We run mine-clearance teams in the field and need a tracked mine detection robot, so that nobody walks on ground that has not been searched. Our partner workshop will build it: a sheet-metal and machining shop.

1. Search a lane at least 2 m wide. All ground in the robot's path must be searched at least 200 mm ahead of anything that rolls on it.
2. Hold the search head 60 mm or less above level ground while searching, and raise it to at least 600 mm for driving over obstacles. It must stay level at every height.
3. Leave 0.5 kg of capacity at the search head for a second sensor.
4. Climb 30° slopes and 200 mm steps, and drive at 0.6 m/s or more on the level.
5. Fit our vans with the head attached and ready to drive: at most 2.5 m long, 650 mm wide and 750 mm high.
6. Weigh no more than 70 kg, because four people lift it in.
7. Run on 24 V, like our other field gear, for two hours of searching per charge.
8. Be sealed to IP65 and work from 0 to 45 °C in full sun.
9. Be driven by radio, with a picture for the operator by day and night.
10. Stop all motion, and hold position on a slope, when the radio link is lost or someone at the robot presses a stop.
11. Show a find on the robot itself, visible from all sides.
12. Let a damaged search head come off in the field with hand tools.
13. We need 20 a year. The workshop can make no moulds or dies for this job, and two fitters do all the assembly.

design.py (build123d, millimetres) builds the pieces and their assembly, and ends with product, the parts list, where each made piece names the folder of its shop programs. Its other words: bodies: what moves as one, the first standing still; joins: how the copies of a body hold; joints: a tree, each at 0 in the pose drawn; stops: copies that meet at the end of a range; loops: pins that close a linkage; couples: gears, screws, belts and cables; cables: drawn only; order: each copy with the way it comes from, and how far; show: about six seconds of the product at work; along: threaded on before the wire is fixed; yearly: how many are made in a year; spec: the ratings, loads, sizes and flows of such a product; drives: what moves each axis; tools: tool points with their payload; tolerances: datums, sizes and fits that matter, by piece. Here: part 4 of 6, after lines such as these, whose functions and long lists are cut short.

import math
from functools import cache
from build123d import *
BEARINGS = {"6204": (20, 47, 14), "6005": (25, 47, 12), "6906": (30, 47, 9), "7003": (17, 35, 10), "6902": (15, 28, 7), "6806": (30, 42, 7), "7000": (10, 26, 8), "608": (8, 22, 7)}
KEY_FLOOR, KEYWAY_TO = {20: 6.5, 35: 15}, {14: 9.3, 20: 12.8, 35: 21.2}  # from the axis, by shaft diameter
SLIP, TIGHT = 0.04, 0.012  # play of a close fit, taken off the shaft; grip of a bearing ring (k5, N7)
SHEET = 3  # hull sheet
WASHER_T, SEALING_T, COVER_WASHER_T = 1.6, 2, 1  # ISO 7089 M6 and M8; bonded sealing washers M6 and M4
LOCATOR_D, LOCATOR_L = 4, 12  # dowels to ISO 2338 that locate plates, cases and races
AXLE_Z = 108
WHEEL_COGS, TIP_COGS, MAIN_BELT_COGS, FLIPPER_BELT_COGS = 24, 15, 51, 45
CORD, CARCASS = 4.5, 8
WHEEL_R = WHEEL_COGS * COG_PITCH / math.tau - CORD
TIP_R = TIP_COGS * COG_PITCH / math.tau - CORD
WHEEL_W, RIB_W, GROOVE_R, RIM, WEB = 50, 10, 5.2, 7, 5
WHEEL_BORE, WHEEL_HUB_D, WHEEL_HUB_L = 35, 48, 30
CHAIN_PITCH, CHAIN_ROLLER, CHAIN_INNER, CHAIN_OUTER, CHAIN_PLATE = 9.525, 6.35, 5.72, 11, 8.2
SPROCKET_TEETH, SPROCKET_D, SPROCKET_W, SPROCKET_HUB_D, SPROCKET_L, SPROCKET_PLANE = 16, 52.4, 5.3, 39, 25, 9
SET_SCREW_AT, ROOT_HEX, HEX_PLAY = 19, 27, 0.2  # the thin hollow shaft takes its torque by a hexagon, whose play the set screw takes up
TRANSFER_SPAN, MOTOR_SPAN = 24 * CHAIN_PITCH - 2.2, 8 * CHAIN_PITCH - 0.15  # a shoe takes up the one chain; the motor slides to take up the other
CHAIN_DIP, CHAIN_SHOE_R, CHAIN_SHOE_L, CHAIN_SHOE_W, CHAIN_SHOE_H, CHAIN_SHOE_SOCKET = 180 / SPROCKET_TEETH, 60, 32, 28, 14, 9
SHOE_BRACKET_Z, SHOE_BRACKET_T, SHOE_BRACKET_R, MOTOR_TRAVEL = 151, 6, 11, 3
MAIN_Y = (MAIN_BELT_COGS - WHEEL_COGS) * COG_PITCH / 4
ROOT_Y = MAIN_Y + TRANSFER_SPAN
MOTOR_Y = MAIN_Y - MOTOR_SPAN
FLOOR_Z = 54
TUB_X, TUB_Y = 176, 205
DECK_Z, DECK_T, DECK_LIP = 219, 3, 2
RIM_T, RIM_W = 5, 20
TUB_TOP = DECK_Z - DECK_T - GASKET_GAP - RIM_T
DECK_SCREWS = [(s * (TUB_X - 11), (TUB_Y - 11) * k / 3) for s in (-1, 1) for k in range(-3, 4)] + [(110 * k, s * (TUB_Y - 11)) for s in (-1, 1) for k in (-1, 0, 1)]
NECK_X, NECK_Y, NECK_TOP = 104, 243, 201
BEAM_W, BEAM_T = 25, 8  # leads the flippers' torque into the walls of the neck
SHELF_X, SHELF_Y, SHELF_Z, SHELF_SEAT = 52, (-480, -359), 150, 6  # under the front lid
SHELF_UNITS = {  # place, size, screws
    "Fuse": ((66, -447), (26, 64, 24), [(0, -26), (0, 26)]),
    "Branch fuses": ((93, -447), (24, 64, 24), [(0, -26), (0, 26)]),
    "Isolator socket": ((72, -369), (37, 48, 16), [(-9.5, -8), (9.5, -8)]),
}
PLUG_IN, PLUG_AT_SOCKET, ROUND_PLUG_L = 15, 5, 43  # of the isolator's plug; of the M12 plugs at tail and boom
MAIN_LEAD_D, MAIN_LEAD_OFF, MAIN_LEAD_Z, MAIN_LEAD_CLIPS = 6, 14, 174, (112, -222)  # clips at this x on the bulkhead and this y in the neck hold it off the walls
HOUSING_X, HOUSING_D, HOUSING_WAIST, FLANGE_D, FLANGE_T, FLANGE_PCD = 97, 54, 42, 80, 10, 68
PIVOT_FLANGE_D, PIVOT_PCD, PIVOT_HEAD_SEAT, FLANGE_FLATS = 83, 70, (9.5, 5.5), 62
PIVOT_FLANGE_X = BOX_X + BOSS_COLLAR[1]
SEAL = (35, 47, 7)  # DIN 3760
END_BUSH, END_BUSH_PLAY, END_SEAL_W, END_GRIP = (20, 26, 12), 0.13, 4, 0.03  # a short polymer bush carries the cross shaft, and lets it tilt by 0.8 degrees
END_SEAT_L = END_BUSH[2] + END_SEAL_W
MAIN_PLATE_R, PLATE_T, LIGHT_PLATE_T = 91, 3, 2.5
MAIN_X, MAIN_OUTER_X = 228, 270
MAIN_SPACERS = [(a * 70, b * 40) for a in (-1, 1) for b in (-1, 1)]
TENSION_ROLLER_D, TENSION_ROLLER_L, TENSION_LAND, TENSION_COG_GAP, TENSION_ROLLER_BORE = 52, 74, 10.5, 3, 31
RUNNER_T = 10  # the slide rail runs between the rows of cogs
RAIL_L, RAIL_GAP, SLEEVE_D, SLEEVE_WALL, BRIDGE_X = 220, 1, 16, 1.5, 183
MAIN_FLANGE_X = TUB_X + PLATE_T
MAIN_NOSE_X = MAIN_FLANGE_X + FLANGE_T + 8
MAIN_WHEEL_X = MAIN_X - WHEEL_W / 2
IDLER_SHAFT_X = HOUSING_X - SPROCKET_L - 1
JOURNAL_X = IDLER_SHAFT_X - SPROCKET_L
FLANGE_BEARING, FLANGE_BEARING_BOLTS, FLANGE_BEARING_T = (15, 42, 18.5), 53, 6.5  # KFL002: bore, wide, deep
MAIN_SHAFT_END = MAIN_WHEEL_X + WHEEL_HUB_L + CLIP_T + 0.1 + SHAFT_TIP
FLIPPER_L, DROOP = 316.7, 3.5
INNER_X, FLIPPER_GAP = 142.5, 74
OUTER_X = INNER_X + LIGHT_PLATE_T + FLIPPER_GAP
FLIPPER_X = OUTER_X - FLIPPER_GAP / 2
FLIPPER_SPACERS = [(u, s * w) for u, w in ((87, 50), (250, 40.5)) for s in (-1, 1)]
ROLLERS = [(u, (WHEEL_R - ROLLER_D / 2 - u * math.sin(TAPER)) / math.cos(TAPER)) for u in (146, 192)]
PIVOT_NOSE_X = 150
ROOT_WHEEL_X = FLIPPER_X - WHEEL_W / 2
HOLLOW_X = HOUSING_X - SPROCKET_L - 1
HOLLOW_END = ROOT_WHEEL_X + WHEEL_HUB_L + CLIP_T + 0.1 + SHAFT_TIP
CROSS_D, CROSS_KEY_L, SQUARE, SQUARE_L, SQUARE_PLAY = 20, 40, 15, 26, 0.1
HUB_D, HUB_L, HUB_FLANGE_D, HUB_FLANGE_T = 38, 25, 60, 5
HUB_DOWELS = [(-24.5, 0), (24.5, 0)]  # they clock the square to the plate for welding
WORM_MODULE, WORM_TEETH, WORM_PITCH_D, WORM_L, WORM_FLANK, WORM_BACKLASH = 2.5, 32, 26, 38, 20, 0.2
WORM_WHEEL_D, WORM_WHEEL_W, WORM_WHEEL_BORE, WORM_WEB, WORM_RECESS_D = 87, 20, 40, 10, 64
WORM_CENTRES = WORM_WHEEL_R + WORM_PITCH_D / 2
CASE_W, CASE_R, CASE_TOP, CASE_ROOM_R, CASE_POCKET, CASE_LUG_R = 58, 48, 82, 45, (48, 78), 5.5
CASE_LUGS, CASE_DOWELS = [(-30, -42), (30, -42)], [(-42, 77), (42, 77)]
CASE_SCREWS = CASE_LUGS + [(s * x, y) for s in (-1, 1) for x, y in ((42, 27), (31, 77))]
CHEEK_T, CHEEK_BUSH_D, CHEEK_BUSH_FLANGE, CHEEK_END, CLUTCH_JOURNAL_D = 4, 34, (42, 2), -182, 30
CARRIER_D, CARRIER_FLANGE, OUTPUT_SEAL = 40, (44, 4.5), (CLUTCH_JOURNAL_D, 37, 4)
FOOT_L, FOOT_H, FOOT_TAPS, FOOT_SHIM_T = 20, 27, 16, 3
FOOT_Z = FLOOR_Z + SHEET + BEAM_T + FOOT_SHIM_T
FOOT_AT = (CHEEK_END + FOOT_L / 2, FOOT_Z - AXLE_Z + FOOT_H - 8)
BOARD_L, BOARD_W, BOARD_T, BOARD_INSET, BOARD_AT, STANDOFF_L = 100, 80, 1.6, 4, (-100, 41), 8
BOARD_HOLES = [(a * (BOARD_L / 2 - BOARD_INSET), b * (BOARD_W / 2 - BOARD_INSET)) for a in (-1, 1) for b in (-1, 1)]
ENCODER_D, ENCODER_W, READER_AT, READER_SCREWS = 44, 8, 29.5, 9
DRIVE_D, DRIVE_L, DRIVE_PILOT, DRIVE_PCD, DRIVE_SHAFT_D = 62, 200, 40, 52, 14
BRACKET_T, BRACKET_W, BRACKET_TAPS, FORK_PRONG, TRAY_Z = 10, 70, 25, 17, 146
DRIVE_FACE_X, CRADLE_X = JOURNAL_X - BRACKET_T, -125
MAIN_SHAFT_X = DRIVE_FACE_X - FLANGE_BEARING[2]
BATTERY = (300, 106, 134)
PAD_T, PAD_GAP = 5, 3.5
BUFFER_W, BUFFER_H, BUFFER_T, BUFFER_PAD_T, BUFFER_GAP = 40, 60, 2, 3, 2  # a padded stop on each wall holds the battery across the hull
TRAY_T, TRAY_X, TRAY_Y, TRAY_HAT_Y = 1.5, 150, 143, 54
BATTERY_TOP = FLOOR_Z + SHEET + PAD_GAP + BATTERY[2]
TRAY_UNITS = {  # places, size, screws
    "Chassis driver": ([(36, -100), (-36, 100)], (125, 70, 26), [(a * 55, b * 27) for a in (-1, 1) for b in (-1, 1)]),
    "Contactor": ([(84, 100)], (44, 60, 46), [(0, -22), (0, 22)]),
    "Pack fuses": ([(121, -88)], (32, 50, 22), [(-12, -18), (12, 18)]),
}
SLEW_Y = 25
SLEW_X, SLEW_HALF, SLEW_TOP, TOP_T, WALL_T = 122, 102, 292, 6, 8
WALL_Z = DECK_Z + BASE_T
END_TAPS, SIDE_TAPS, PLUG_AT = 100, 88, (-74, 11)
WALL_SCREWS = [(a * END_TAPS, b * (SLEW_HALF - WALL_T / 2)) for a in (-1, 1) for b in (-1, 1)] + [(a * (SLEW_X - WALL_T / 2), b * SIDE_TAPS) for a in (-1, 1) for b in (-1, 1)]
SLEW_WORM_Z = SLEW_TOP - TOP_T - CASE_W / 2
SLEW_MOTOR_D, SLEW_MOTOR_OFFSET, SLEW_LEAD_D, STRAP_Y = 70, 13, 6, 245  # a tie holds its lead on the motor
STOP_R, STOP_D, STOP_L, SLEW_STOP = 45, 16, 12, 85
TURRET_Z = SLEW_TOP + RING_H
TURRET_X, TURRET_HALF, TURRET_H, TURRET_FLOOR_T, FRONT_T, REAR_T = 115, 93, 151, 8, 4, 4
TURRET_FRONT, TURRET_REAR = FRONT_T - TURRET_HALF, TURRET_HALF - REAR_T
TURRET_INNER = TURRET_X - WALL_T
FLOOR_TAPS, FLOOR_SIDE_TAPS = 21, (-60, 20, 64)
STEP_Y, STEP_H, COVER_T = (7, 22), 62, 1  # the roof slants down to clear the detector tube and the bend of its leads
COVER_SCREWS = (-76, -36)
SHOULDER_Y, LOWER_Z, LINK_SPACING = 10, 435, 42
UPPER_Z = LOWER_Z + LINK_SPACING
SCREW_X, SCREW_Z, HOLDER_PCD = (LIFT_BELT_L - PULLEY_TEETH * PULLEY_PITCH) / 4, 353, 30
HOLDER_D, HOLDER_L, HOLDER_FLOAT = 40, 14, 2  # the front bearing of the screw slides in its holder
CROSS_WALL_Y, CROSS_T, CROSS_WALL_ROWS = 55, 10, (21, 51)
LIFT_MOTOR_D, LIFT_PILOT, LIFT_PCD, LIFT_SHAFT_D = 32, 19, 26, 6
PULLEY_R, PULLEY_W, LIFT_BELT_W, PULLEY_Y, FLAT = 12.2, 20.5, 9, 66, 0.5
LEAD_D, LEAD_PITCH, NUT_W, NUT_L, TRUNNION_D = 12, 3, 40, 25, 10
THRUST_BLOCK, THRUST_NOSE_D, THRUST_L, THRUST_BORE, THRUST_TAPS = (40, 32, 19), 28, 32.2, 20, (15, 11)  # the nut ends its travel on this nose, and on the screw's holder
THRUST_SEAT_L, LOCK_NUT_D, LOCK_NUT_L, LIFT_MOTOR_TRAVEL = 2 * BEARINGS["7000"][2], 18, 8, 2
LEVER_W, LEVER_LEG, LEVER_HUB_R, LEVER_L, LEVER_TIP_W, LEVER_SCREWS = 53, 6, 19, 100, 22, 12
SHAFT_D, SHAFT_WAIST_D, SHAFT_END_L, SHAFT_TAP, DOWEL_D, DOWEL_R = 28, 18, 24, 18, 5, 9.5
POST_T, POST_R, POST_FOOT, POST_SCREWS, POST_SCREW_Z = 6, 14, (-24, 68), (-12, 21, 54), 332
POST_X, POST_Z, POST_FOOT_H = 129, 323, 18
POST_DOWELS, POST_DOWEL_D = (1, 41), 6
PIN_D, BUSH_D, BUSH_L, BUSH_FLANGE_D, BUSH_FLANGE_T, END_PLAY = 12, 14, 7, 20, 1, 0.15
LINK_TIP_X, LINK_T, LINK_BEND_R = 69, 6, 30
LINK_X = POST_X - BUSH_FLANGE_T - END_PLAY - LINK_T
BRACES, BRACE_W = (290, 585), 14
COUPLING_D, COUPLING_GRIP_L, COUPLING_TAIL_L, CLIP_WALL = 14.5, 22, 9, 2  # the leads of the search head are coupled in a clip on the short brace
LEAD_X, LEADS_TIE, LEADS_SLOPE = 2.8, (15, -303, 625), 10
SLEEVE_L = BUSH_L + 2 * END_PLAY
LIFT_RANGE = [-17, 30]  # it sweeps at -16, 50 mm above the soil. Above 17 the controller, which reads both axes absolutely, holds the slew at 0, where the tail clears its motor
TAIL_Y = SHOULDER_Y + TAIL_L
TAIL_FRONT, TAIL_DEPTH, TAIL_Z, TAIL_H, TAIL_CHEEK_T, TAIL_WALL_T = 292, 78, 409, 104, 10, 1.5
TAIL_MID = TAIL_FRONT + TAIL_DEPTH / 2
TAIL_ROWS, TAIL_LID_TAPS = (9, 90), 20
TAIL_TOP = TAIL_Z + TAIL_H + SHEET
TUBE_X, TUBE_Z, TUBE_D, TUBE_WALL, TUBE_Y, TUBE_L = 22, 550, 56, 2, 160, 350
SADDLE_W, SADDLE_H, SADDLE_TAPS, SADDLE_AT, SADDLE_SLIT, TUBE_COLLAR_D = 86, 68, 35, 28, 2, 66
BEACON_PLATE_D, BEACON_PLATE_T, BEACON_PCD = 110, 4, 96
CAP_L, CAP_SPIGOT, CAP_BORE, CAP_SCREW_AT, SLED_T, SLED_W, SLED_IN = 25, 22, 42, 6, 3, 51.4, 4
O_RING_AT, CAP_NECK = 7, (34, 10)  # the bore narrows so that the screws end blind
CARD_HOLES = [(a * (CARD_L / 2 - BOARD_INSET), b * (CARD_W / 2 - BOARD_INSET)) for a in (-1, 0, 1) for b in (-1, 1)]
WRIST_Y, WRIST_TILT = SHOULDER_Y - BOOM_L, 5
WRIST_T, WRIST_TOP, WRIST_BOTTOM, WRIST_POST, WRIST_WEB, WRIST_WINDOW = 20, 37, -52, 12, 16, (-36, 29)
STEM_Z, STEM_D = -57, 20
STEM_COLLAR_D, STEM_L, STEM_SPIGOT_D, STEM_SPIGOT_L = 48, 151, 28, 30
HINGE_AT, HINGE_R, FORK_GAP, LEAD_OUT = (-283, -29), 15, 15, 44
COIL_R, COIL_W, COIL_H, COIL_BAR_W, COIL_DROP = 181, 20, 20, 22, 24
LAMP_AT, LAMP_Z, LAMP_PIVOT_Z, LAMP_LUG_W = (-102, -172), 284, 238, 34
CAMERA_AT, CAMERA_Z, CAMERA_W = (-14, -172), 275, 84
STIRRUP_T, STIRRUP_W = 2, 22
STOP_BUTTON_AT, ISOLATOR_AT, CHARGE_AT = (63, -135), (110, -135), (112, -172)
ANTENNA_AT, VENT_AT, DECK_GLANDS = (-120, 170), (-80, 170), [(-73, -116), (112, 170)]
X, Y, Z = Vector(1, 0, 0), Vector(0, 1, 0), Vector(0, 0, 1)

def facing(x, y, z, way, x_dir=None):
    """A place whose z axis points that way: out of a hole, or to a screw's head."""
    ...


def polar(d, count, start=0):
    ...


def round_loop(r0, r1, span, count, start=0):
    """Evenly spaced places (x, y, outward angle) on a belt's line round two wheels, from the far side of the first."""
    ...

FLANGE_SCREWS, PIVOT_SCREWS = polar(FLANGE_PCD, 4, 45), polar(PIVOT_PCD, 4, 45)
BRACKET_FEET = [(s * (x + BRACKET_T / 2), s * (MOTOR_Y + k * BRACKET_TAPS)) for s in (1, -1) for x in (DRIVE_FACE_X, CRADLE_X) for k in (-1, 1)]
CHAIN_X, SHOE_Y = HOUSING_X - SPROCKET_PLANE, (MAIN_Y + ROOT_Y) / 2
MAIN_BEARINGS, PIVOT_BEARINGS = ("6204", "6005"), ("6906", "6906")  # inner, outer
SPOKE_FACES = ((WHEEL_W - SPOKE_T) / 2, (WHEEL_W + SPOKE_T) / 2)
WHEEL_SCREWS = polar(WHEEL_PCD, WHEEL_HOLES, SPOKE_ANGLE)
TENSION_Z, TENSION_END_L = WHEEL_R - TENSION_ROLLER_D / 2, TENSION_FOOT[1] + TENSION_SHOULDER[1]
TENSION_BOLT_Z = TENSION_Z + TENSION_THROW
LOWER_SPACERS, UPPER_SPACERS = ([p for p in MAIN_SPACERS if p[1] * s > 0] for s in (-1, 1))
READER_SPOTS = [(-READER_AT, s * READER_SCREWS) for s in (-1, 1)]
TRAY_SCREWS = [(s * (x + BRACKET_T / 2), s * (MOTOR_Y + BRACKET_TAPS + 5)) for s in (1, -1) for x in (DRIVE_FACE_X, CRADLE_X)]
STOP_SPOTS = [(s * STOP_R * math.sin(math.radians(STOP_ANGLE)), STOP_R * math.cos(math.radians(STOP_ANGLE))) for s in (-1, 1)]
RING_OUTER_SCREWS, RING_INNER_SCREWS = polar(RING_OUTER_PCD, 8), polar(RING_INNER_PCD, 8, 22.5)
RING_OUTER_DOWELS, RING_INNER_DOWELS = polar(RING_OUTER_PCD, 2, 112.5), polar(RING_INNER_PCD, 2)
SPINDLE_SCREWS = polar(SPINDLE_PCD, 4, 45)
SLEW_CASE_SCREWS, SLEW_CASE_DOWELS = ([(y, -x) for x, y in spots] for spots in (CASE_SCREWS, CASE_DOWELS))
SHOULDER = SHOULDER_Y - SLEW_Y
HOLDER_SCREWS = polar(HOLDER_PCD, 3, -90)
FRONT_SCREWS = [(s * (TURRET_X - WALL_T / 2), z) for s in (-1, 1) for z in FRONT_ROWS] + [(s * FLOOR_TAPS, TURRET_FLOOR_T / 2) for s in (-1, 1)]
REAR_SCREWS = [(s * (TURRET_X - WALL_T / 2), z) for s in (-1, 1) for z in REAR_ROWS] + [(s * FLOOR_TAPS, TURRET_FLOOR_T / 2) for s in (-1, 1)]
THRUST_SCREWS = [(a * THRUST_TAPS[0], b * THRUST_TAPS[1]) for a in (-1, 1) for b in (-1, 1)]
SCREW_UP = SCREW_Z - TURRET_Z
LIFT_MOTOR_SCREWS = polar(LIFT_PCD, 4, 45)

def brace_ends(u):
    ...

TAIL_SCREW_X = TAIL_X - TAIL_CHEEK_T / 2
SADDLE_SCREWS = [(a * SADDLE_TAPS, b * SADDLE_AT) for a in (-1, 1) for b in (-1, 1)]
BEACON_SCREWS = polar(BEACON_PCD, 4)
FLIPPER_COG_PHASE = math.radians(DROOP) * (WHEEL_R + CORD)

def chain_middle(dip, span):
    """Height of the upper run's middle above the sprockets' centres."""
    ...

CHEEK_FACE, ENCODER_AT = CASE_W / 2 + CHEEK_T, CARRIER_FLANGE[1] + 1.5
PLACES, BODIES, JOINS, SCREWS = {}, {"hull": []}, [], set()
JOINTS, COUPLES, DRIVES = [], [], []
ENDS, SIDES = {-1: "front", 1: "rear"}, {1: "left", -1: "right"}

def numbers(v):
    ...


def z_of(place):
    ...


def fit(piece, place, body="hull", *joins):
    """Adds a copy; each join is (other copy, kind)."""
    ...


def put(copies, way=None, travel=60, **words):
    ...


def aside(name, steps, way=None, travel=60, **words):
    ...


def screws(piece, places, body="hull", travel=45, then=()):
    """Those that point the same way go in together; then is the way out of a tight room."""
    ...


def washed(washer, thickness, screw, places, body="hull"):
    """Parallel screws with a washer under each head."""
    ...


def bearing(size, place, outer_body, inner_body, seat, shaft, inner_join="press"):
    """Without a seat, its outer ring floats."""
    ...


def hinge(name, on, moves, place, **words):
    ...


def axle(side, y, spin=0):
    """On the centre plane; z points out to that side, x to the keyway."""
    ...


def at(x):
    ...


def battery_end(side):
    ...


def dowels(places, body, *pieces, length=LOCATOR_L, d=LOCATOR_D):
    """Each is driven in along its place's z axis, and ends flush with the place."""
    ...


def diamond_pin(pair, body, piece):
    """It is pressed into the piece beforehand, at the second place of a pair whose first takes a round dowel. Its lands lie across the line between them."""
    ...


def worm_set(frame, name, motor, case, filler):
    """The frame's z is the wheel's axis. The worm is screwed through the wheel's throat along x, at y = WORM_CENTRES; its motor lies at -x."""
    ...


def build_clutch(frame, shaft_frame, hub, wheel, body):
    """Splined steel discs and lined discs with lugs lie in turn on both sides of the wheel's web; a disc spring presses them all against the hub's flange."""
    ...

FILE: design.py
def build_flipper_drive(end):
    """A closed gearbox, built on the bench, that swings in through the lid's opening; the cross shaft then passes through its hollow output."""
    name, frame = f"{ENDS[end]} flipper", facing(0, end * ROOT_Y, AXLE_Z, end * X, end * Y)
    shaft_frame, out, foot = frame * Rot(0, 0, -DROOP), end * X, Pos(0, end * (ROOT_Y + FOOT_AT[0]), FLOOR_Z)
    on_cheek = lambda s, x=0, y=0, z=0: frame * facing(x, y, s * (CHEEK_FACE + z), s * Z, X)
    case, hub, wheel = fit("Worm case", frame), fit("Clutch hub", shaft_frame, name), fit("Worm wheel", frame, name)
    steps = put(case)
    for s in (-1, 1):
        cheek = fit("Worm cheek", frame * at(s * (CHEEK_FACE - CHEEK_T / 2) - CHEEK_T / 2))
        carrier = fit("Seal carrier", on_cheek(s), "hull", (cheek, "press"))
        bench = put(cheek) + put(carrier, s * out) + put(fit("Cheek bush", on_cheek(s), "hull", (carrier, "press")), -s * out)
        bench += put(fit("Output seal", on_cheek(s, z=CARRIER_FLANGE[1] - OUTPUT_SEAL[2]), "hull", (carrier, "press")), s * out)
        pins = [on_cheek(s, *p) for p in CASE_DOWELS]
        steps += diamond_pin(pins, "hull", case) + aside(f"{name} cheek {s + 2}", bench, s * out)
        steps += dowels(pins[:1], "hull", case, cheek) + screws("Cap screw M5x12", [on_cheek(s, *p) for p in CASE_SCREWS])
        if s < 0:
            steps += aside(f"{name} clutch", build_clutch(frame, shaft_frame, hub, wheel, name), out, 90)
            steps += put(fit("Worm foot", foot * at(FOOT_Z - FLOOR_Z)), out)
        steps += screws("Cap screw M6x16", [on_cheek(s, *FOOT_AT)])
    more, worm, motor = worm_set(frame, name, "Flipper motor", case, lambda filler: put(fit("Breather", filler), Z))
    steps += more + put(fit("Flipper encoder ring", on_cheek(-1, z=ENCODER_AT), name, (hub, "glue")), -out)
    steps += put(fit("Encoder head", on_cheek(-1, -READER_AT)), -out) + screws("Cap screw M3x20", [on_cheek(-1, *p, 14) for p in READER_SPOTS])
    steps += screws("Button screw M3x6", [on_cheek(1, *p) for p in READER_SPOTS])  # they plug the like holes of the other cheek
    if end < 0:
        card = on_cheek(1, *BOARD_AT)
        steps += put([fit("Standoff", card * Pos(*p)) for p in BOARD_HOLES], out) + put(fit("Control board", card * at(STANDOFF_L)), out)
        steps += screws("Button screw M3x6", [card * Pos(*p, STANDOFF_L + BOARD_T) for p in BOARD_HOLES])
    else:
        for s, piece in ((1, "Radio"), (-1, "Arm driver")):
            steps += put(fit(piece, on_cheek(s, *BOARD_AT)), s * out) + screws("Button screw M3x8", [on_cheek(s, *BOARD_AT) * Pos(*p, 3) for p in BOARD_HOLES])
    steps = aside(f"{name} cassette", steps, (end * Y).rotate(Axis.X, end * 60), 260, turn={"at": [0, end * NECK_Y, NECK_TOP - 1], "axis": numbers(out), "angle": 60})
    steps += put(fit("Foot shim", foot * at(SHEET + BEAM_T)), path=[[0, -end * 110, 0], [0, 0, 200]])
    steps += washed("Sealing washer", SEALING_T, "Button screw M6x25", [foot * facing(s * FOOT_TAPS, 0, 0, -Z) for s in (-1, 1)])
    shaft = fit("Cross shaft", shaft_frame, name)
    steps += aside(f"{name} shaft", put(shaft) + put(fit("Key 6x6x40", shaft_frame * Pos(KEY_FLOOR[CROSS_D], 0), name), Plane(shaft_frame).x_dir), out, 400)
    hinge(name, "hull", name, frame, range=[-60, 90])
    COUPLES.append({"follows": f"{name} worm", "drive": name, "ratio": WORM_TEETH, "between": [worm, wheel]})
    DRIVES.append({"joint": name, "by": motor, "rated": 130, "peak": 150, "speed": 15, "brake": True})
    return steps


def keyed_sprocket(piece, frame, x, body, key=None, screw="Set screw M5x8", bore=20):
    sprocket, steps = fit(piece, frame * at(x), body), []
    if key:
        steps = put(fit(key, frame * Pos(KEY_FLOOR[bore], 0, x - SPROCKET_L / 2), body), Plane(frame).x_dir)
    set_screw = frame * facing(-bore / 2 - int(screw.rpartition("x")[2]), 0, x - SET_SCREW_AT, -X)
    return steps + put(sprocket, -z_of(frame), 70) + screws(screw, [set_screw], body), sprocket


def cartridge(kind, sizes, frame, body, flange_x, nose_x, shaft_piece, shaft_x, inner_join="press"):
    """No force passes through the balls. The outer bearing is pressed in by its outer ring; a tube through the empty housing backs its inner ring while the shaft goes in.
    The inner bearing comes last, under a sleeve that bears on both its rings."""
    fixed, out = axle(round(z_of(frame).X), frame.position.Y), z_of(frame)
    case, shaft = fit(kind, fixed * at(flange_x)), fit(shaft_piece, frame * at(shaft_x), body)
    outer = bearing(sizes[1], fixed * at(nose_x - SEAL[2] - 1 - BEARINGS[sizes[1]][2]), "hull", body, case, shaft)
    inner = bearing(sizes[0], fixed * at(HOUSING_X), "hull", body, case, shaft, inner_join)
    steps = put(case) + put(outer, out) + put(fit("Lip seal", fixed * at(nose_x - SEAL[2]), "hull", (case, "press")), out)
    return steps + put(shaft, out, 180) + put(inner, -out, 110), shaft


def flange_screws(side, end, shaft_x):
    """From inside the tub, past the sprockets."""
    x = TUB_X - SHEET
    return screws("Cap screw M5x16", [axle(side, end * MAIN_Y) * facing(a, b, x, -Z) for a, b in FLANGE_SCREWS], travel=x - max(shaft_x, JOURNAL_X) + 17, then=(-end * 70 * Y, 200 * Z))


def chain_shoe(side, end):
    """A locked set screw presses it into the upper run."""
    shoe = Pos(side * CHAIN_X, end * SHOE_Y, AXLE_Z + chain_middle(CHAIN_DIP, TRANSFER_SPAN) + CHAIN_PLATE / 2)
    steps = put(fit("Chain shoe", shoe), path=[[0, 0, 12], [0, end * 50, 0], [0, 0, 120]]) + screws("Set screw M8x60", [shoe * at(CHAIN_SHOE_H - CHAIN_SHOE_SOCKET + 60)], travel=110)
    return steps + put(fit("Nut M8", Pos(side * CHAIN_X, end * SHOE_Y, SHOE_BRACKET_Z + SHOE_BRACKET_T)), Z, 80)


def build_shafts(side):
    """The cartridges of one side: two for the main track and one for each flipper's root wheel."""
    out, middle, sprockets = side * X, facing(side * MAIN_FLANGE_X, 0, AXLE_Z, side * X, Y), {}
    steps = put(fit("Main inner plate", middle * at(-PLATE_T)), out)
    steps += put([fit("Main spacer", middle * Pos(*p)) for p in MAIN_SPACERS], out)
    steps += screws("Cap screw M8x20", [middle * facing(*p, -PLATE_T - SHEET, -Z) for p in MAIN_SPACERS])
    for end in ENDS:
        body, frame = main_body(side, end), main_frame(side, end)
        piece, start = ("Main shaft", MAIN_SHAFT_X) if end == side else ("Idler shaft", IDLER_SHAFT_X)
        bench, shaft = cartridge("Main housing", MAIN_BEARINGS, frame, body, MAIN_FLANGE_X, MAIN_NOSE_X, piece, start)
        bench += put(bearing("6902", frame * at(MAIN_SHAFT_END - BEARINGS["6902"][2]), body, "hull", shaft, f"Wheel stub-{len(PLACES['Main housing'])}"), out)
        for k in range(2 if end == side else 1):
            more, sprockets[body, k] = keyed_sprocket("Main sprocket", frame, HOUSING_X - k * SPROCKET_L, body, "Key 6x6x20")
            bench += more
        steps += aside(f"{body} cartridge", bench, out, 170) + flange_screws(side, end, start)
        hinge(body, "hull", body, facing(side * MAIN_X, end * MAIN_Y, AXLE_Z, X))
    for end in ENDS:
        body, frame = f"{ENDS[end]} {SIDES[side]} root", axle(side, end * ROOT_Y)
        bench, shaft = cartridge("Pivot housing", PIVOT_BEARINGS, frame, body, PIVOT_FLANGE_X, PIVOT_NOSE_X, "Hollow shaft", HOLLOW_X, "glue")
        bench += put(fit("End bush", frame * at(HOLLOW_END - END_SEAT_L), body, (shaft, "press")), out) + put(fit("End seal", frame * at(HOLLOW_END - END_SEAL_W), body, (shaft, "press")), out)
        more, sprocket = keyed_sprocket("Root sprocket", frame, HOUSING_X, body, screw="Set screw M5x6", bore=ROOT_HEX - HEX_PLAY)
        steps += aside(f"{body} cartridge", bench + more, out, 170) + screws("Cap screw M5x12", [frame * Pos(*p, PIVOT_FLANGE_X + FLANGE_T - PIVOT_HEAD_SEAT[1]) for p in PIVOT_SCREWS])
        chain = fit("Transfer chain", facing(side * CHAIN_X, end * (ROOT_Y if end == side else MAIN_Y), AXLE_Z, -out, -side * Y))  # its clip faces inboard, away from the housings
        steps += put(chain, in_place="threaded") + chain_shoe(side, end)
        hinge(body, "hull", body, facing(side * FLIPPER_X, end * ROOT_Y, AXLE_Z, X))
        COUPLES.append({"follows": body, "drive": main_body(side, end), "between": [sprocket, sprockets[main_body(side, end), 0]], "belt": chain})
    return steps, sprockets[main_body(side, side), 1]


def main_body(side, end):
    """The left motor drives the rear shaft and the right one the front shaft, so that both sides share all their pieces."""
    return f"{SIDES[side]} {'drive' if end == side else 'idler'}"


def main_frame(side, end):
    return axle(side, end * MAIN_Y, 0 if end == side else 360 / SPROCKET_TEETH)


def build_drive_motor(side, driven):
    body, out, face = f"{SIDES[side]} motor", side * X, axle(side, side * MOTOR_Y) * at(DRIVE_FACE_X)
    turn, boss = Rot(0, 0, 90 - 90 * side), HOUSING_X - SPROCKET_L - 2 * SPROCKET_PLANE - DRIVE_FACE_X
    unit = [fit("Drive motor", face), fit("Drive motor shaft", face, body)]
    flange = axle(side, side * MAIN_Y) * facing(0, 0, DRIVE_FACE_X, -Z, X)
    bolts = [flange * Pos(s * FLANGE_BEARING_BOLTS / 2, 0) for s in (-1, 1)]
    bench = put(fit("Motor bracket", turn * Pos(DRIVE_FACE_X, MOTOR_Y, AXLE_Z))) + put(unit, -out)
    bench += screws("Button screw M5x16", [face * Pos(*p, BRACKET_T) for p in polar(DRIVE_PCD, 4, 45)])
    bench += washed("Washer M6", WASHER_T, "Hex screw M6x25", [bolt * facing(0, 0, -BRACKET_T, -Z, Y) for bolt in bolts])
    more, sprocket = keyed_sprocket("Motor sprocket", face * facing(0, 0, boss, -Z, X), 0, body, screw="Set screw M5x12", bore=DRIVE_SHAFT_D)
    bench += more + put(fit("Motor cradle", turn * Pos(CRADLE_X, MOTOR_Y, AXLE_Z)), -out)
    steps = aside(body, bench, path=[[0, -side * 42, 0], [side * 20, 0, 0], [0, 0, 200]])
    steps += washed("Sealing washer", SEALING_T, "Button screw M6x16", [facing(x, y, FLOOR_Z, -Z) for x, y in BRACKET_FEET if y * side > 0])
    clear = [[0, -side * 22, 0], [0, 0, 200]]
    steps += put([fit("Flange bearing", flange), fit("Flange bearing insert", flange, main_body(side, side))], path=[[-side * 17, 0, 0], [0, 0, -3], [-side * 2, 0, 0], *clear])
    steps += put([fit("Nut M6", bolt * at(FLANGE_BEARING_T)) for bolt in bolts], path=[[-side * 8, 0, 0], [0, -side * 22, 0], [-side * 4, 0, 0], [0, 0, 200]])
    steps += screws("Set screw M4x5", [flange * facing((FLANGE_BEARING[0] - SLIP / 2) / 2 + 5, 0, FLANGE_BEARING[2] - 2.6, X)], main_body(side, side), 8, then=(-side * 22 * Y, 200 * Z))
    chain = fit("Motor chain", facing(side * (HOUSING_X - SPROCKET_L - SPROCKET_PLANE), side * MOTOR_Y, AXLE_Z, out, side * Y))
    hinge(body, "hull", body, facing(side * DRIVE_FACE_X, side * MOTOR_Y, AXLE_Z, X))
    COUPLES.append({"follows": body, "drive": main_body(side, side), "between": [sprocket, driven], "belt": chain})
    DRIVES.append({"joint": main_body(side, side), "by": unit, "rated": 25, "peak": 50, "speed": 450, "brake": True})
    return steps + put(chain, in_place="threaded")


def keyed_hub(frame, x, body):
    steps = put(fit("Key 6x6x28", frame * Pos(KEY_FLOOR[WHEEL_BORE], 0, x + WHEEL_HUB_L / 2), body), Plane(frame).x_dir) + put(fit("Wheel hub", frame * at(x), body), z_of(frame), 90)
    return steps + put(fit("Circlip", frame * Rot(0, 0, 180) * at(x + WHEEL_HUB_L), body), in_place="opened")


def wheel_screws(frame, x, body):
    return screws("Button screw M5x20", [frame * Pos(*p, x + SPOKE_FACES[1]) for p in WHEEL_SCREWS], body)

def build_main_track(side):
    """Wheels, rail and tension roller are laid into the limp belt on the bench; together they slide onto the hubs and spacers, which lets the cogs stay on both sides of the ribs."""
    out, name, seats = side * X, f"{SIDES[side]} track", [(main_frame(side, end), MAIN_WHEEL_X, main_body(side, end)) for end in (-side, side)]
    plane = lambda x, y=0, z=0: facing(side * x, 0, AXLE_Z, out, side * Y) * Pos(y, z)
    steps = [step for seat in seats for step in keyed_hub(*seat)]
    bench = put(fit("Tension bridge", plane(BRIDGE_X))) + put(fit("Carriage bolt", plane(BRIDGE_X, 0, TENSION_BOLT_Z) * Rot(180, 0, 0)), -out, 110)
    steps += aside(f"{name} bridge", bench, out, 110) + put([fit("Inner rail sleeve", plane(MAIN_FLANGE_X, *p)) for p in LOWER_SPACERS], out, 100)
    belt, idler, half = fit("Main belt", facing(side * MAIN_X, side * MAIN_Y, AXLE_Z, out, -side * Y)), f"{SIDES[side]} tension roller", TENSION_ROLLER_L / 2
    wheels = [fit("Track wheel", frame * at(x), body) for frame, x, body in seats]
    middle = plane(MAIN_X, 0, TENSION_Z)
    roller, pin = fit("Tension roller", middle * at(-half), idler), fit("Tension axle", middle * at(-half - TENSION_END_L))
    rings = [bearing("6806", middle * at(z), idler, "hull", roller, pin) for z in (-half, half - BEARINGS["6806"][2])]
    bench = put(roller) + put(rings[0], -out) + put(rings[1], out) + put(pin, -out, 90) + put(fit("Tension cap", middle * at(half)), out) + put([*wheels, fit("Slide rail", plane(MAIN_X))], out)
    hinge(idler, "hull", idler, middle)
    steps += aside(name, bench + put(belt, out, 90), out, 110) + [step for seat in seats for step in wheel_screws(*seat)]
    steps += put([fit("Outer rail sleeve", plane(MAIN_X + RUNNER_T / 2, *p)) for p in LOWER_SPACERS], out)
    bench = put(fit("Main outer plate", plane(MAIN_OUTER_X))) + put([fit("Wheel stub", axle(side, end * MAIN_Y) * at(MAIN_SHAFT_END)) for end in ENDS], -out)
    face = lambda *p: plane(MAIN_OUTER_X + LIGHT_PLATE_T, *p)
    bench += screws("Cap screw M8x16", [face(-MAIN_Y)]) + screws("Button screw M8x16", [face(MAIN_Y)])
    steps += aside(f"{name} cover", bench, out, 100) + screws("Cap screw M8x16", [face(*p) for p in MAIN_SPACERS])
    COUPLES.append({"follows": main_body(side, -side), "drive": main_body(side, side), "between": wheels, "belt": belt})
    return steps + put(fit("Washer M8", face(0, TENSION_BOLT_Z)), out) + put(fit("Nut M8", face(0, TENSION_BOLT_Z) * at(WASHER_T)), out)


def build_flipper(side, end):
    body, name, out = f"{ENDS[end]} flipper", f"{ENDS[end]} {SIDES[side]}", side * X
    ahead, up = end * Y * math.cos(math.radians(DROOP)) - Z * math.sin(math.radians(DROOP)), side * end
    frame, inside = facing(0, end * ROOT_Y, AXLE_Z, out, ahead), INNER_X + LIGHT_PLATE_T
    middle, rollers = facing(side * FLIPPER_X, end * ROOT_Y, AXLE_Z, end * X, ahead), [(u, -up * w) for u, w in ROLLERS]
    inner = fit("Flipper inner plate", frame * at(INNER_X), body)
    bench = put(inner) + put(fit("Pivot bush", frame * at(INNER_X), body, (inner, "press")), -out)
    bench += put([fit("Flipper spacer", frame * Pos(*p, inside), body) for p in FLIPPER_SPACERS + rollers], out)
    bench += screws("Button screw M8x16", [frame * facing(*p, INNER_X, -Z) for p in FLIPPER_SPACERS[:2] + rollers], body)
    bench += screws("Cap screw M8x16", [frame * facing(*p, INNER_X, -Z) for p in FLIPPER_SPACERS[2:]], body)
    seat = (axle(side, end * ROOT_Y), ROOT_WHEEL_X, f"{name} root")
    steps, loose = aside(f"{name} frame", bench, out, 140) + keyed_hub(*seat), [fit("Track wheel", seat[0] * at(ROOT_WHEEL_X), seat[2])]
    for k, p in enumerate(rollers, 1):
        loose.append(fit("Roller", frame * Pos(*p, inside + 0.5), f"{name} roller {k}"))
        hinge(f"{name} roller {k}", body, f"{name} roller {k}", frame * Pos(*p, FLIPPER_X))
    spin = max(round_loop(WHEEL_R + CORD, TIP_R + CORD, FLIPPER_L, FLIPPER_BELT_COGS, FLIPPER_COG_PHASE))[2]
    tip, wheel = frame * Pos(FLIPPER_L, 0), fit("Tip wheel", middle * Pos(FLIPPER_L, 0, -WHEEL_W / 2) * Rot(0, 0, spin), f"{name} tip")
    pin = fit("Tip axle", tip * at(inside), body)
    rings = [bearing("6902", tip * at(ROOT_WHEEL_X + z), f"{name} tip", body, wheel, pin) for z in (0, WHEEL_W - BEARINGS["6902"][2])]
    bench = put(wheel) + put(rings[0], -out) + put(rings[1], out) + put(pin, -out, 90) + put(fit("Tip sleeve", tip * at(ROOT_WHEEL_X + WHEEL_W), body), out)
    tension = lambda place: washed("Washer M8", WASHER_T, "Cap screw M8x16", [place], body)
    belt, cover = fit("Flipper belt", middle, body), fit("Flipper outer plate", frame * at(OUTER_X), body)
    steps += aside(f"{name} track", bench + put(loose, out) + put(belt, out, 90), out, 100)  # wheels and rollers slide on inside their belt
    steps += wheel_screws(*seat) + tension(tip * facing(0, 0, INNER_X, -Z))
    hub = fit("Flipper hub", frame * at(OUTER_X), body, (cover, "weld"))
    bench = put(cover) + put(hub, -out) + dowels([frame * Pos(*p, OUTER_X + PLATE_T) for p in HUB_DOWELS], body, cover, hub, length=PLATE_T + HUB_FLANGE_T)
    steps += aside(f"{name} cover", bench, out, 90)
    steps += screws("Cap screw M8x16", [frame * Pos(*p, OUTER_X + PLATE_T) for p in [(0, 0), *FLIPPER_SPACERS, *rollers]], body) + tension(tip * at(OUTER_X + PLATE_T))
    hinge(f"{name} tip", body, f"{name} tip", facing(*(tip * at(FLIPPER_X)).position, X))
    COUPLES.append({"follows": f"{name} tip", "drive": f"{name} root", "between": [wheel, loose[0]], "belt": belt})
    return steps


def build_power():
    """The battery lies between two padded stops, and between two foam pads that the tray squeezes. Its own fuses stand beside it on the tray; smaller ones, which blow first, lie under the front lid."""
    low, tray = fit("Battery pad", at(FLOOR_Z + SHEET), "hull", ("Hull tub-1", "glue")), fit("Tray", at(TRAY_Z))
    bench = put(tray) + put(fit("Battery pad", at(BATTERY_TOP + PAD_GAP - PAD_T), "hull", (tray, "glue")), -Z)
    for name, (spots, _, taps) in TRAY_UNITS.items():
        bench += put([fit(name, Pos(x, y, TRAY_Z + TRAY_T) * Rot(0, 0, 180 * (y < 0))) for x, y in spots], Z)
        bench += screws("Button screw M4x8", [facing(x + a, y + b, TRAY_Z, -Z) for x, y in spots for a, b in taps])
    steps = put(low, Z, 180)
    for k, side in enumerate(SIDES, 1):
        steps += put(fit("Stop pad", battery_end(side) * at(-BUFFER_PAD_T), "hull", (f"Battery stop-{k}", "glue")), -side * X)
    steps += put([fit("Door trim", Rot(0, 0, 90 + 90 * end) * Pos(0, SHEET - TUB_Y), "hull", (f"Bulkhead-{k}", "glue")) for k, end in enumerate(ENDS, 1)], in_place="opened")
    for wall, place in (("Bulkhead-1", facing(MAIN_LEAD_CLIPS[0], SHEET - TUB_Y, MAIN_LEAD_Z, Y, Z)), ("Box side left-1", facing(NECK_X - SHEET, MAIN_LEAD_CLIPS[1], MAIN_LEAD_Z, -X, Z))):
        steps += put(fit("Lead clip", place, "hull", (wall, "glue")), path=[numbers(10 * z_of(place)), [0, 60, 0], [0, 0, 80]])
    steps += put(fit("Battery", at(BATTERY_TOP - BATTERY[2])), Z, 180) + aside("tray", bench, Z, 100)
    steps += screws("Button screw M4x8", [Pos(x, y, TRAY_Z + TRAY_T) for x, y in TRAY_SCREWS], travel=90)
    for name, ((x, y), _, spots) in SHELF_UNITS.items():
        steps += put(fit(name, Pos(x, y, SHELF_Z + SHEET)), path=[[0, 0, 8], [0, 8, 0], [0, 0, 90]]) + screws("Button screw M4x10", [Pos(x + a, y + b, SHELF_Z + SHEET + SHELF_SEAT) for a, b in spots], travel=90)
    return steps


SLEW = Pos(0, SLEW_Y)
TURRET = SLEW * at(TURRET_Z)
STRAP = facing(WORM_CENTRES, STRAP_Y, SLEW_WORM_Z + SLEW_MOTOR_OFFSET, Y, X + Z)


def build_deck():
    """The slew's worm case hangs under its top plate; walls, base and deck follow from below. The deck goes on with the turret, and its leads are then plugged in through the lids."""
    top, frame = fit("Slew top", SLEW * at(SLEW_TOP - TOP_T)), facing(0, SLEW_Y, SLEW_WORM_Z, Z, -Y)
    below, case = lambda spot: SLEW * facing(*spot, SLEW_TOP - TOP_T, -Z), fit("Worm case", frame)
    outer, inner, floor = fit("Slewing ring outer", SLEW * at(SLEW_TOP)), fit("Slewing ring inner", TURRET, "turret"), fit("Turret floor", TURRET, "turret")
    steps = put(top) + put([fit("Stop boss", SLEW * Pos(*p, SLEW_TOP)) for p in STOP_SPOTS], Z) + screws("Countersunk screw M6x16", [below(p) for p in STOP_SPOTS])
    case_pins, outer_pins, inner_pins = [SLEW * Pos(*p, SLEW_TOP) for p in SLEW_CASE_DOWELS], [below(p) for p in RING_OUTER_DOWELS], [TURRET * Pos(*p, LOCATOR_L / 2) for p in RING_INNER_DOWELS]
    steps += aside("slew case", put(case) + diamond_pin(case_pins, "hull", case), -Z)
    steps += dowels(case_pins[:1], "hull", top, case) + screws("Countersunk screw M5x16", [SLEW * Pos(*p, SLEW_TOP) for p in SLEW_CASE_SCREWS])
    steps += aside("slewing ring", put([outer, inner]) + diamond_pin(outer_pins, "hull", outer) + diamond_pin(inner_pins, "turret", inner), Z)
    steps += dowels(outer_pins[:1], "hull", top, outer) + screws("Cap screw M5x14", [SLEW * Pos(*p, SLEW_TOP + 8) for p in RING_OUTER_SCREWS])
    bench = put(floor) + put(fit("Stop boss", TURRET * Pos(0, STOP_R, -STOP_L), "turret"), -Z) + screws("Cap screw M6x16", [TURRET * Pos(0, STOP_R, TURRET_FLOOR_T)], "turret")
    bench += put(fit("Slew spindle", SLEW * at(SLEW_WORM_Z + WORM_WEB / 2), "turret"), -Z)
    bench += screws("Cap screw M5x16", [TURRET * Pos(*p, TURRET_FLOOR_T) for p in SPINDLE_SCREWS], "turret")
    steps += aside("turret floor", bench, Z, 80) + dowels(inner_pins[:1], "turret", floor, inner)
    steps += screws("Cap screw M5x20", [TURRET * Pos(*p, TURRET_FLOOR_T) for p in RING_INNER_SCREWS], "turret")
    wheel, pan, sole = fit("Slew wheel", frame, "turret"), fit("Slew pan", frame * at(-CASE_W / 2 - SHEET)), frame * at(-CASE_W / 2 - SHEET)
    steps += put(wheel, -Z) + screws("Cap screw M5x20", [SLEW * facing(*p, SLEW_WORM_Z - WORM_WEB / 2, -Z) for p in SPINDLE_SCREWS], "turret")
    more, worm, motor = worm_set(frame, "slew", "Slew motor", case, lambda filler: screws("Button screw M6x6", [filler]))  # this case breathes through its standpipe
    steps += more + aside("slew pan", put(pan) + put(fit("Standpipe", sole, "hull", (pan, "press")), -Z), -Z) + screws("Button screw M5x12", [sole * facing(*p, 0, -Z) for p in CASE_SCREWS])
    steps += put([fit(f"Slew {name} wall", SLEW * Pos(0, end * (SLEW_HALF - WALL_T / 2), WALL_Z)) for end, name in ENDS.items()], -Z, 80)
    steps += put([fit("Slew side wall", SLEW * Rot(0, 0, 90 - 90 * side) * Pos(SLEW_X - WALL_T / 2, 0, WALL_Z)) for side in SIDES], -Z, 80)
    steps += screws("Button screw M4x16", [SLEW * Pos(*p, SLEW_TOP) for p in WALL_SCREWS])
    steps += put(fit("Gearhead seal", SLEW * Pos(WORM_CENTRES, SLEW_HALF - WALL_T / 2, SLEW_WORM_Z), "hull", (motor[0], "glue")), path=[[0, 20, 0], [0, 0, 60]])
    steps += put(fit("Motor tie", STRAP, "hull", (motor[0], "tie")), in_place="tied")
    steps += screws("Cap screw M6x8", [SLEW * facing(side * SLEW_X, side * PLUG_AT[0], WALL_Z + PLUG_AT[1], side * X) for side in SIDES])  # they blank the inspection holes
    deck, under = fit("Deck", at(DECK_Z - DECK_T)), lambda spot: facing(*spot, DECK_Z - DECK_T, -Z)
    steps += put(fit("Slew base", SLEW * at(DECK_Z)), -Z) + put(deck, -Z) + put([fit("Clinch nut", under(p), "hull", (deck, "press")) for p in (LAMP_AT, CAMERA_AT)], -Z)
    steps += screws("Button screw M4x16", [SLEW * facing(*p, DECK_Z - DECK_T, -Z) for p in WALL_SCREWS])
    steps += put(fit("Stop button", Pos(*STOP_BUTTON_AT, DECK_Z)), Z) + put(fit("Stop button nut", under(STOP_BUTTON_AT)), -Z)
    steps += put(fit("Isolator", Pos(*ISOLATOR_AT, DECK_Z - DECK_T)), -Z, 80) + put(fit("Isolator nut", Pos(*ISOLATOR_AT, DECK_Z)), Z)
    steps += put([fit("Charging socket", Pos(*CHARGE_AT, DECK_Z)), fit("Antenna", Pos(*ANTENNA_AT, DECK_Z)), fit("Hull vent", Pos(*VENT_AT, DECK_Z)), *[fit("Gland", Pos(*p, DECK_Z)) for p in DECK_GLANDS]], Z)
    steps += put([fit("Socket nut", under(p)) for p in (CHARGE_AT, ANTENNA_AT, VENT_AT)] + [fit("Gland nut", under(p)) for p in DECK_GLANDS], -Z)
    hinge("slew", "hull", "turret", TURRET, range=[-80, 80])
    COUPLES.append({"follows": "slew worm", "drive": "slew", "ratio": WORM_TEETH, "between": [worm, wheel]})
    DRIVES.append({"joint": "slew", "by": motor, "rated": 35, "peak": 70, "speed": 57, "brake": True})
    stops = [fit("Gasket stop", Pos(*p, TUB_TOP + RIM_T)) for p in DECK_SCREWS]
    steps = put(fit("Deck gasket", at(TUB_TOP + RIM_T)), Z) + put(stops, Z) + aside("deck", steps + build_turret(), Z, 100)
    (x, y), (_, deep, high), _ = SHELF_UNITS["Isolator socket"]
    steps += put(fit("Isolator plug", Pos(x, y + deep / 2, SHELF_Z + SHEET + high / 2), "hull", ("Isolator socket-1", "press")), path=[[0, PLUG_IN + 0.2, 0], [0, 0, 90]])
    return steps + washed("Cover washer", COVER_WASHER_T, "Button screw M4x10", [Pos(*p, DECK_Z) for p in DECK_SCREWS])


def build_lamps():
    """Each tilts in a stirrup, whose cheeks its screws draw onto it."""
    steps = []
    for name, (x, y), pivot, axis, lens in (("Camera", CAMERA_AT, CAMERA_Z, CAMERA_Z, 36), ("Lamp", LAMP_AT, LAMP_PIVOT_Z, LAMP_Z, 29)):
        steps += put(fit(f"{name} stirrup", Pos(x, y, DECK_Z)), Z, 100) + screws("Button screw M6x12", [Pos(x, y, DECK_Z + STIRRUP_T)], travel=100)
        steps += put([fit(name, Pos(x, y, pivot)), fit(f"{name} glass", facing(x, y - lens, axis, -Y))], -Y, 80)
        cheeks = [facing(x + s * ((CAMERA_W if name == "Camera" else LAMP_LUG_W) / 2 + STIRRUP_T), y, pivot, s * X) for s in SIDES]
        if name == "Camera":
            steps += screws("Button screw M5x12", cheeks)
        else:
            steps += screws("Cap screw M5x45", cheeks[1:], travel=60) + put(fit("Nut M5", cheeks[0]), X, 12)
    return steps


def shoulder(z):
    return facing(0, SHOULDER_Y, z, X, Z)


NUT_TRAVEL = [TURRET_FRONT + HOLDER_L + NUT_L / 2 - SHOULDER, round(CROSS_WALL_Y - THRUST_L - NUT_L / 2 - SHOULDER, 2)]  # the boom stands at 30.1 and at -17.1


def build_turret():
    """A gearmotor turns a self-locking lead screw by a toothed belt; its nut swings the lever on the lower links' shaft.
    A matched pair of bearings on the cross wall alone holds the screw endwise; its front end floats, in a holder that finds its place before it is tightened."""
    aft = lambda x, y, x_dir=-X: TURRET * facing(x, y, SCREW_UP, Y, x_dir)
    wall, fixed_end = fit("Cross wall", TURRET * Pos(0, CROSS_WALL_Y), "turret"), aft(-SCREW_X, CROSS_WALL_Y)
    motor = [fit("Lift motor", aft(SCREW_X, CROSS_WALL_Y), "turret"), fit("Lift motor shaft", aft(SCREW_X, CROSS_WALL_Y), "lift motor")]
    lead = [fit("Lead screw", aft(-SCREW_X, TURRET_FRONT + HOLDER_L), "lead screw"), fit("Lead nut", aft(-SCREW_X, SHOULDER), "lead nut")]
    bench = put(wall) + put(motor, -Y) + screws("Button screw M3x16", [aft(SCREW_X, CROSS_WALL_Y + CROSS_T) * Pos(*p) for p in LIFT_MOTOR_SCREWS], "turret")
    block = fit("Thrust housing", fixed_end * Rot(180, 0, 0), "turret")
    unit = put(block) + [step for z in (THRUST_SEAT_L, THRUST_SEAT_L / 2) for step in put(bearing("7000", fixed_end * at(-z), "turret", "lead screw", block, lead[0]), Y)]
    unit += put(lead, -Y) + put(fit("Lock nut", fixed_end, "lead screw"), Y)
    unit += put(bearing("608", aft(-SCREW_X, TURRET_FRONT + HOLDER_L - BEARINGS["608"][2]), "turret", "lead screw", None, lead[0]), -Y)
    bench += aside("lead screw", unit, -Y) + screws("Button screw M4x20", [fixed_end * Pos(*p, CROSS_T) for p in THRUST_SCREWS], "turret")
    pulleys = []
    for piece, side, body, bore in (("Motor pulley", 1, "lift motor", LIFT_SHAFT_D), ("Screw pulley", -1, "lead screw", BEARINGS["608"][0])):
        place = aft(side * SCREW_X, PULLEY_Y, Z)
        pulleys.append(fit(piece, place, body))
        bench += put(pulleys[-1], Y) + screws("Set screw M4x5", [place * facing(bore / 2 - FLAT + 5, 0, 3.5, X)], body)
        hinge(body, "turret", body, place)
    belt = fit("Lift belt", aft(0, PULLEY_Y + PULLEY_W - 2.5 - LIFT_BELT_W / 2), "turret")
    steps = aside("lift drive", bench + put(belt, in_place="wound"), Z, 80)  # the endless belt slides on together with its pulleys
    shaft = fit("Lift shaft", shoulder(LOWER_Z), "lower boom")
    lever = fit("Lift lever", Pos(-SCREW_X, SHOULDER_Y, LOWER_Z), "lower boom")
    pins = [fit("Lever pin", facing(s * LEVER_SCREWS - SCREW_X, SHOULDER_Y - 18, LOWER_Z, Y), "lower boom", (lever, "press"), (shaft, "press")) for s in (-1, 1)]
    bench = put(shaft) + put(lever, -X, 90) + put(pins, Y) + put(fit("Shoulder encoder ring", shoulder(LOWER_Z) * at(TURRET_INNER - 12), "lower boom", (shaft, "glue")), X)
    steps += aside("lift shaft", bench, Z, 80)
    for side in SIDES:
        plate, place = fit(f"Turret side {SIDES[side]}", TURRET * Pos(side * (TURRET_X - WALL_T / 2), 0), "turret"), facing(TURRET_INNER, SHOULDER_Y, LOWER_Z - READER_AT, -X, Z)
        if side > 0:
            bench = put(plate) + put(fit("Encoder head", place, "turret"), -X) + screws("Cap screw M3x20", [place * Pos(0, s * READER_SCREWS, 14) for s in (-1, 1)], "turret")
        steps += aside("left turret side", bench, X) if side > 0 else put(plate, -X)
        spots = [(y, TURRET_FLOOR_T / 2) for y in FLOOR_SIDE_TAPS] + [(CROSS_WALL_Y + CROSS_T / 2, z) for z in CROSS_WALL_ROWS]
        steps += screws("Button screw M4x16", [TURRET * facing(side * TURRET_X, y, z, side * X) for y, z in spots], "turret")
        steps += put(fit("V-ring", facing(side * TURRET_X, SHOULDER_Y, LOWER_Z, side * X), "lower boom", (shaft, "press")), side * X)
    steps += put([fit("Screw holder", aft(s * SCREW_X, TURRET_FRONT), "turret") for s in (-1, 1)], -Y) + put(fit("Turret front", TURRET * Pos(0, TURRET_FRONT), "turret"), -Y)
    for spots in (FRONT_SCREWS, [(s * SCREW_X + x, SCREW_UP + z) for s in SIDES for x, z in HOLDER_SCREWS]):
        steps += screws("Cap screw M4x12", [TURRET * facing(x, -TURRET_HALF, z, -Y) for x, z in spots], "turret", 20)
    steps += put(fit("Turret rear", TURRET * Pos(0, TURRET_HALF), "turret"), Z, 160) + screws("Button screw M4x12", [TURRET * facing(x, TURRET_HALF, z, Y) for x, z in REAR_SCREWS], "turret")
    steps += put(fit("Gland", aft(0, TURRET_HALF), "turret"), Y) + put(fit("Turret cover", TURRET, "turret"), Z, 100)
    spots = [(s * (TURRET_X - WALL_T / 2), y, TURRET_H) for s in SIDES for y in COVER_SCREWS] + [(s * 40, CROSS_WALL_Y + CROSS_T / 2, STEP_H) for s in SIDES]
    JOINTS.append({"name": "lead nut", "type": "slide", "on": "turret", "moves": "lead nut", "at": [-SCREW_X, SHOULDER_Y, SCREW_Z], "axis": [0, 1, 0], "range": NUT_TRAVEL})
    COUPLES.append({"follows": "lead screw", "drive": "lead nut", "ratio": -360 / LEAD_PITCH, "between": lead, "unit": True})
    COUPLES.append({"follows": "lift motor", "drive": "lead screw", "between": pulleys, "belt": belt})
    DRIVES.append({"joint": "lift", "by": motor, "rated": 80, "peak": 120, "speed": 7, "brake": True})
    return steps + screws("Button screw M4x8", [TURRET * Pos(x, y, z + COVER_T) for x, y, z in spots], "turret", 100)


def pivot_place(side, x, y, z):
    return facing(side * x, y, z, side * X)


def pivot_pins(x, y, bodies, screw):
    """A sleeve runs in each bush; its screw clamps it to the piece inside, and the washer keeps the link on."""
    steps = []
    for side in SIDES:
        for z, body in zip((LOWER_Z, UPPER_Z), bodies):
            place = pivot_place(side, x - BUSH_FLANGE_T - END_PLAY, y, z)
            steps += put(fit("Pivot sleeve", place, body), side * X) + washed("Washer M8", WASHER_T, screw, [place * at(SLEEVE_L)], body)
    return steps


def link_pair(z, body, shaft, pieces):
    steps = []
    for side, piece in zip(SIDES, pieces):
        link = fit(piece, Pos(side * LINK_X, SHOULDER_Y, z) * Rot(0, 90 - 90 * side, 0), body)
        bushes = [fit("Link bush", pivot_place(side, x, y, z), body, (link, "press")) for x, y in ((LINK_TIP_X, WRIST_Y), (LINK_X, TAIL_Y))]
        pins = [fit("Link dowel", pivot_place(side, LINK_X + LINK_T - 14, SHOULDER_Y, z + k * DOWEL_R), body, (shaft, "press"), (link, "press")) for k in (-1, 1)]
        steps += put(pins, side * X) + aside(f"{body} {SIDES[side]} link", put(link) + put(bushes, -side * X), side * X)
    for piece, u in zip(("Long brace", "Short brace"), BRACES):
        place = Pos(0, SHOULDER_Y - u, z)
        steps += put(fit(piece, place, body), Z, 120) + screws("Cap screw M5x16", [place * end * at(LINK_T) for end in brace_ends(u)], body)
    return steps


LEADS_Z = LOWER_Z + BRACE_W / 2 + CLIP_WALL + COUPLING_D / 2
COUPLING = facing(0, SHOULDER_Y - BRACES[1] - COUPLING_GRIP_L / 2, LEADS_Z, -Y, X)
TIE = facing(*LEADS_TIE, -Y.rotate(Axis.X, LEADS_SLOPE), X)


def build_boom():
    steps, shaft = link_pair(LOWER_Z, "lower boom", "Lift shaft-1", ("Link B", "Link A")), fit("Shoulder shaft", shoulder(UPPER_Z), "upper boom")
    clip = fit("Cable clip", Pos(0, SHOULDER_Y - BRACES[1], LOWER_Z + BRACE_W / 2), "lower boom", ("Short brace-1", "glue"))
    steps += put(clip, Z) + put(fit("Head socket", COUPLING, "lower boom", (clip, "clamp")), -Y)
    steps += aside("upper boom", put(shaft) + link_pair(UPPER_Z, "upper boom", shaft, ("Link A", "Link B")), Z)
    for side in SIDES:
        post = fit("Post", Pos(side * (POST_X + POST_T / 2), SHOULDER_Y, LOWER_Z), "turret")
        bushes = [fit("Link bush", pivot_place(side, POST_X, SHOULDER_Y, z), "turret", (post, "press")) for z in (LOWER_Z, UPPER_Z)]
        spacer, foot = fit("Post spacer", Pos(side * (POST_X + TURRET_X) / 2, SHOULDER_Y, POST_SCREW_Z), "turret"), lambda y: facing(side * (POST_X + POST_T), SHOULDER_Y + y, POST_SCREW_Z, side * X)
        steps += put(spacer, side * X)
        steps += aside(f"{SIDES[side]} post", put(post) + put(bushes, -side * X), side * X)
        steps += dowels([foot(y) for y in POST_DOWELS], "turret", post, spacer, f"Turret side {SIDES[side]}-1", length=POST_X + POST_T - TURRET_INNER, d=POST_DOWEL_D)
        steps += screws("Cap screw M6x30", [foot(y) for y in POST_SCREWS], "turret")
    hinge("lift", "turret", "lower boom", facing(0, SHOULDER_Y, LOWER_Z, -X), range=LIFT_RANGE)
    hinge("upper links", "turret", "upper boom", facing(0, SHOULDER_Y, UPPER_Z, -X))
    return steps + pivot_pins(POST_X, SHOULDER_Y, ("lower boom", "upper boom"), "Cap screw M8x30")


TUBE = facing(TUBE_X, TUBE_Y + TUBE_L / 2, TUBE_Z, Y, X)
BEACON = Pos(TUBE_X, TAIL_MID, TAIL_TOP + SADDLE_H + BEACON_PLATE_T)

def build_tail():
    """The tail carries the detector's electronics and the beacon upright. Each cap's slack lead is plugged onto the card at the tube's rear mouth, before the card and the rear cap are pushed home."""
    box, over = Pos(0, TAIL_MID, TAIL_Z), Pos(TUBE_X, TAIL_MID, TAIL_TOP)
    saddles = [fit("Tube saddle", Pos(TUBE_X, TAIL_MID + s * SADDLE_AT, TUBE_Z), "tail") for s in ENDS]
    steps = put(fit("Tail lid", box * at(TAIL_H), "tail")) + put(saddles, Z)
    steps += screws("Cap screw M5x12", [over * facing(*p, -SHEET, -Z) for p in SADDLE_SCREWS], "tail")
    steps += put([fit(piece, box * Pos(side * TAIL_SCREW_X, 0), "tail") for side, piece in zip(SIDES, ("Tail cheek", "Tail cheek right"))], -Z)
    steps += screws("Button screw M4x8", [box * Pos(a * TAIL_SCREW_X, b * TAIL_LID_TAPS, TAIL_H + SHEET) for a in SIDES for b in ENDS], "tail")
    for end in ENDS:
        turn = box * Rot(0, 0, 90 + 90 * end) * Pos(0, -TAIL_DEPTH / 2)
        wall = fit("Tail wall", turn, "tail")
        steps += put(wall, end * Y) + put(fit("Tail trim", turn, "tail", (wall, "glue")), -Z, 80) + screws("Button screw M4x8", [turn * facing(s * TAIL_SCREW_X, -TAIL_WALL_T, z, -Y) for s in SIDES for z in TAIL_ROWS], "tail")
    tube = fit("Detector tube", TUBE, "tail", *[(saddle, "clamp") for saddle in saddles])
    steps += put(tube, Y, 260) + put(fit("Tube collar", facing(TUBE_X, TAIL_MID - SADDLE_AT - WALL_T / 2, TUBE_Z, -Y), "tail", (tube, "glue")), -Y, 170)
    sled = facing(*TUBE.position, Z, Y) * at(-SLED_T / 2)
    card = sled * at(SLED_T)
    bench = put(fit("Detector sled", sled, "tail")) + put([fit("Standoff", card * Pos(*p), "tail") for p in CARD_HOLES], Z)
    bench += put(fit("Detector board", card * at(STANDOFF_L), "tail"), Z) + screws("Button screw M3x6", [card * Pos(*p, STANDOFF_L + BOARD_T) for p in CARD_HOLES], "tail")
    for end in ENDS:
        mouth = TUBE * facing(0, 0, end * TUBE_L / 2, end * Z, X)
        cap = put(fit("Tube cap", mouth, "tail")) + put(fit("O-ring", mouth * at(O_RING_AT + 1.35 - CAP_SPIGOT), "tail"), in_place="opened") + put(fit("Gland" if end < 0 else "Tail socket", mouth * at(CAP_L), "tail"), end * Y)
        steps += aside(f"{ENDS[end]} cap", cap, end * Y) + screws("Button screw M3x6", [mouth * facing(0, s * TUBE_D / 2, -CAP_SCREW_AT, s * Y) for s in (-1, 1)], "tail")
        if end < 0:
            steps += aside("detector card", bench, Y, 350)
    steps += put(fit("Beacon plate", BEACON * at(-BEACON_PLATE_T), "tail"), Z)
    for piece, spots in (("Countersunk screw M4x12", SADDLE_SCREWS[2:]), ("Countersunk screw M4x45", SADDLE_SCREWS[:2])):
        steps += screws(piece, [BEACON * Pos(*p) for p in spots], "tail", 60)
    steps += put(fit("Beacon", BEACON, "tail"), Z) + screws("Button screw M4x8", [BEACON * Pos(*p, 4) for p in BEACON_SCREWS], "tail", 100)
    hinge("tail", "lower boom", "tail", facing(0, TAIL_Y, LOWER_Z, X))
    return aside("tail", steps, Y, 150) + pivot_pins(LINK_X, TAIL_Y, ("tail", "tail"), "Cap screw M8x20") + put(fit("Tail plug", TUBE * at(TUBE_L / 2 + CAP_L + PLUG_AT_SOCKET), "tail"), Y)


WRIST = Pos(0, WRIST_Y, LOWER_Z + LINK_SPACING / 2) * Rot(WRIST_TILT, 0, 0)
EXTENSION = WRIST * Pos(0, WRIST_T / 2 - STEM_L, STEM_Z)
HINGE = Pos((EXTENSION * Pos(0, *HINGE_AT)).position)
COIL = HINGE * at(-COIL_DROP - COIL_H)
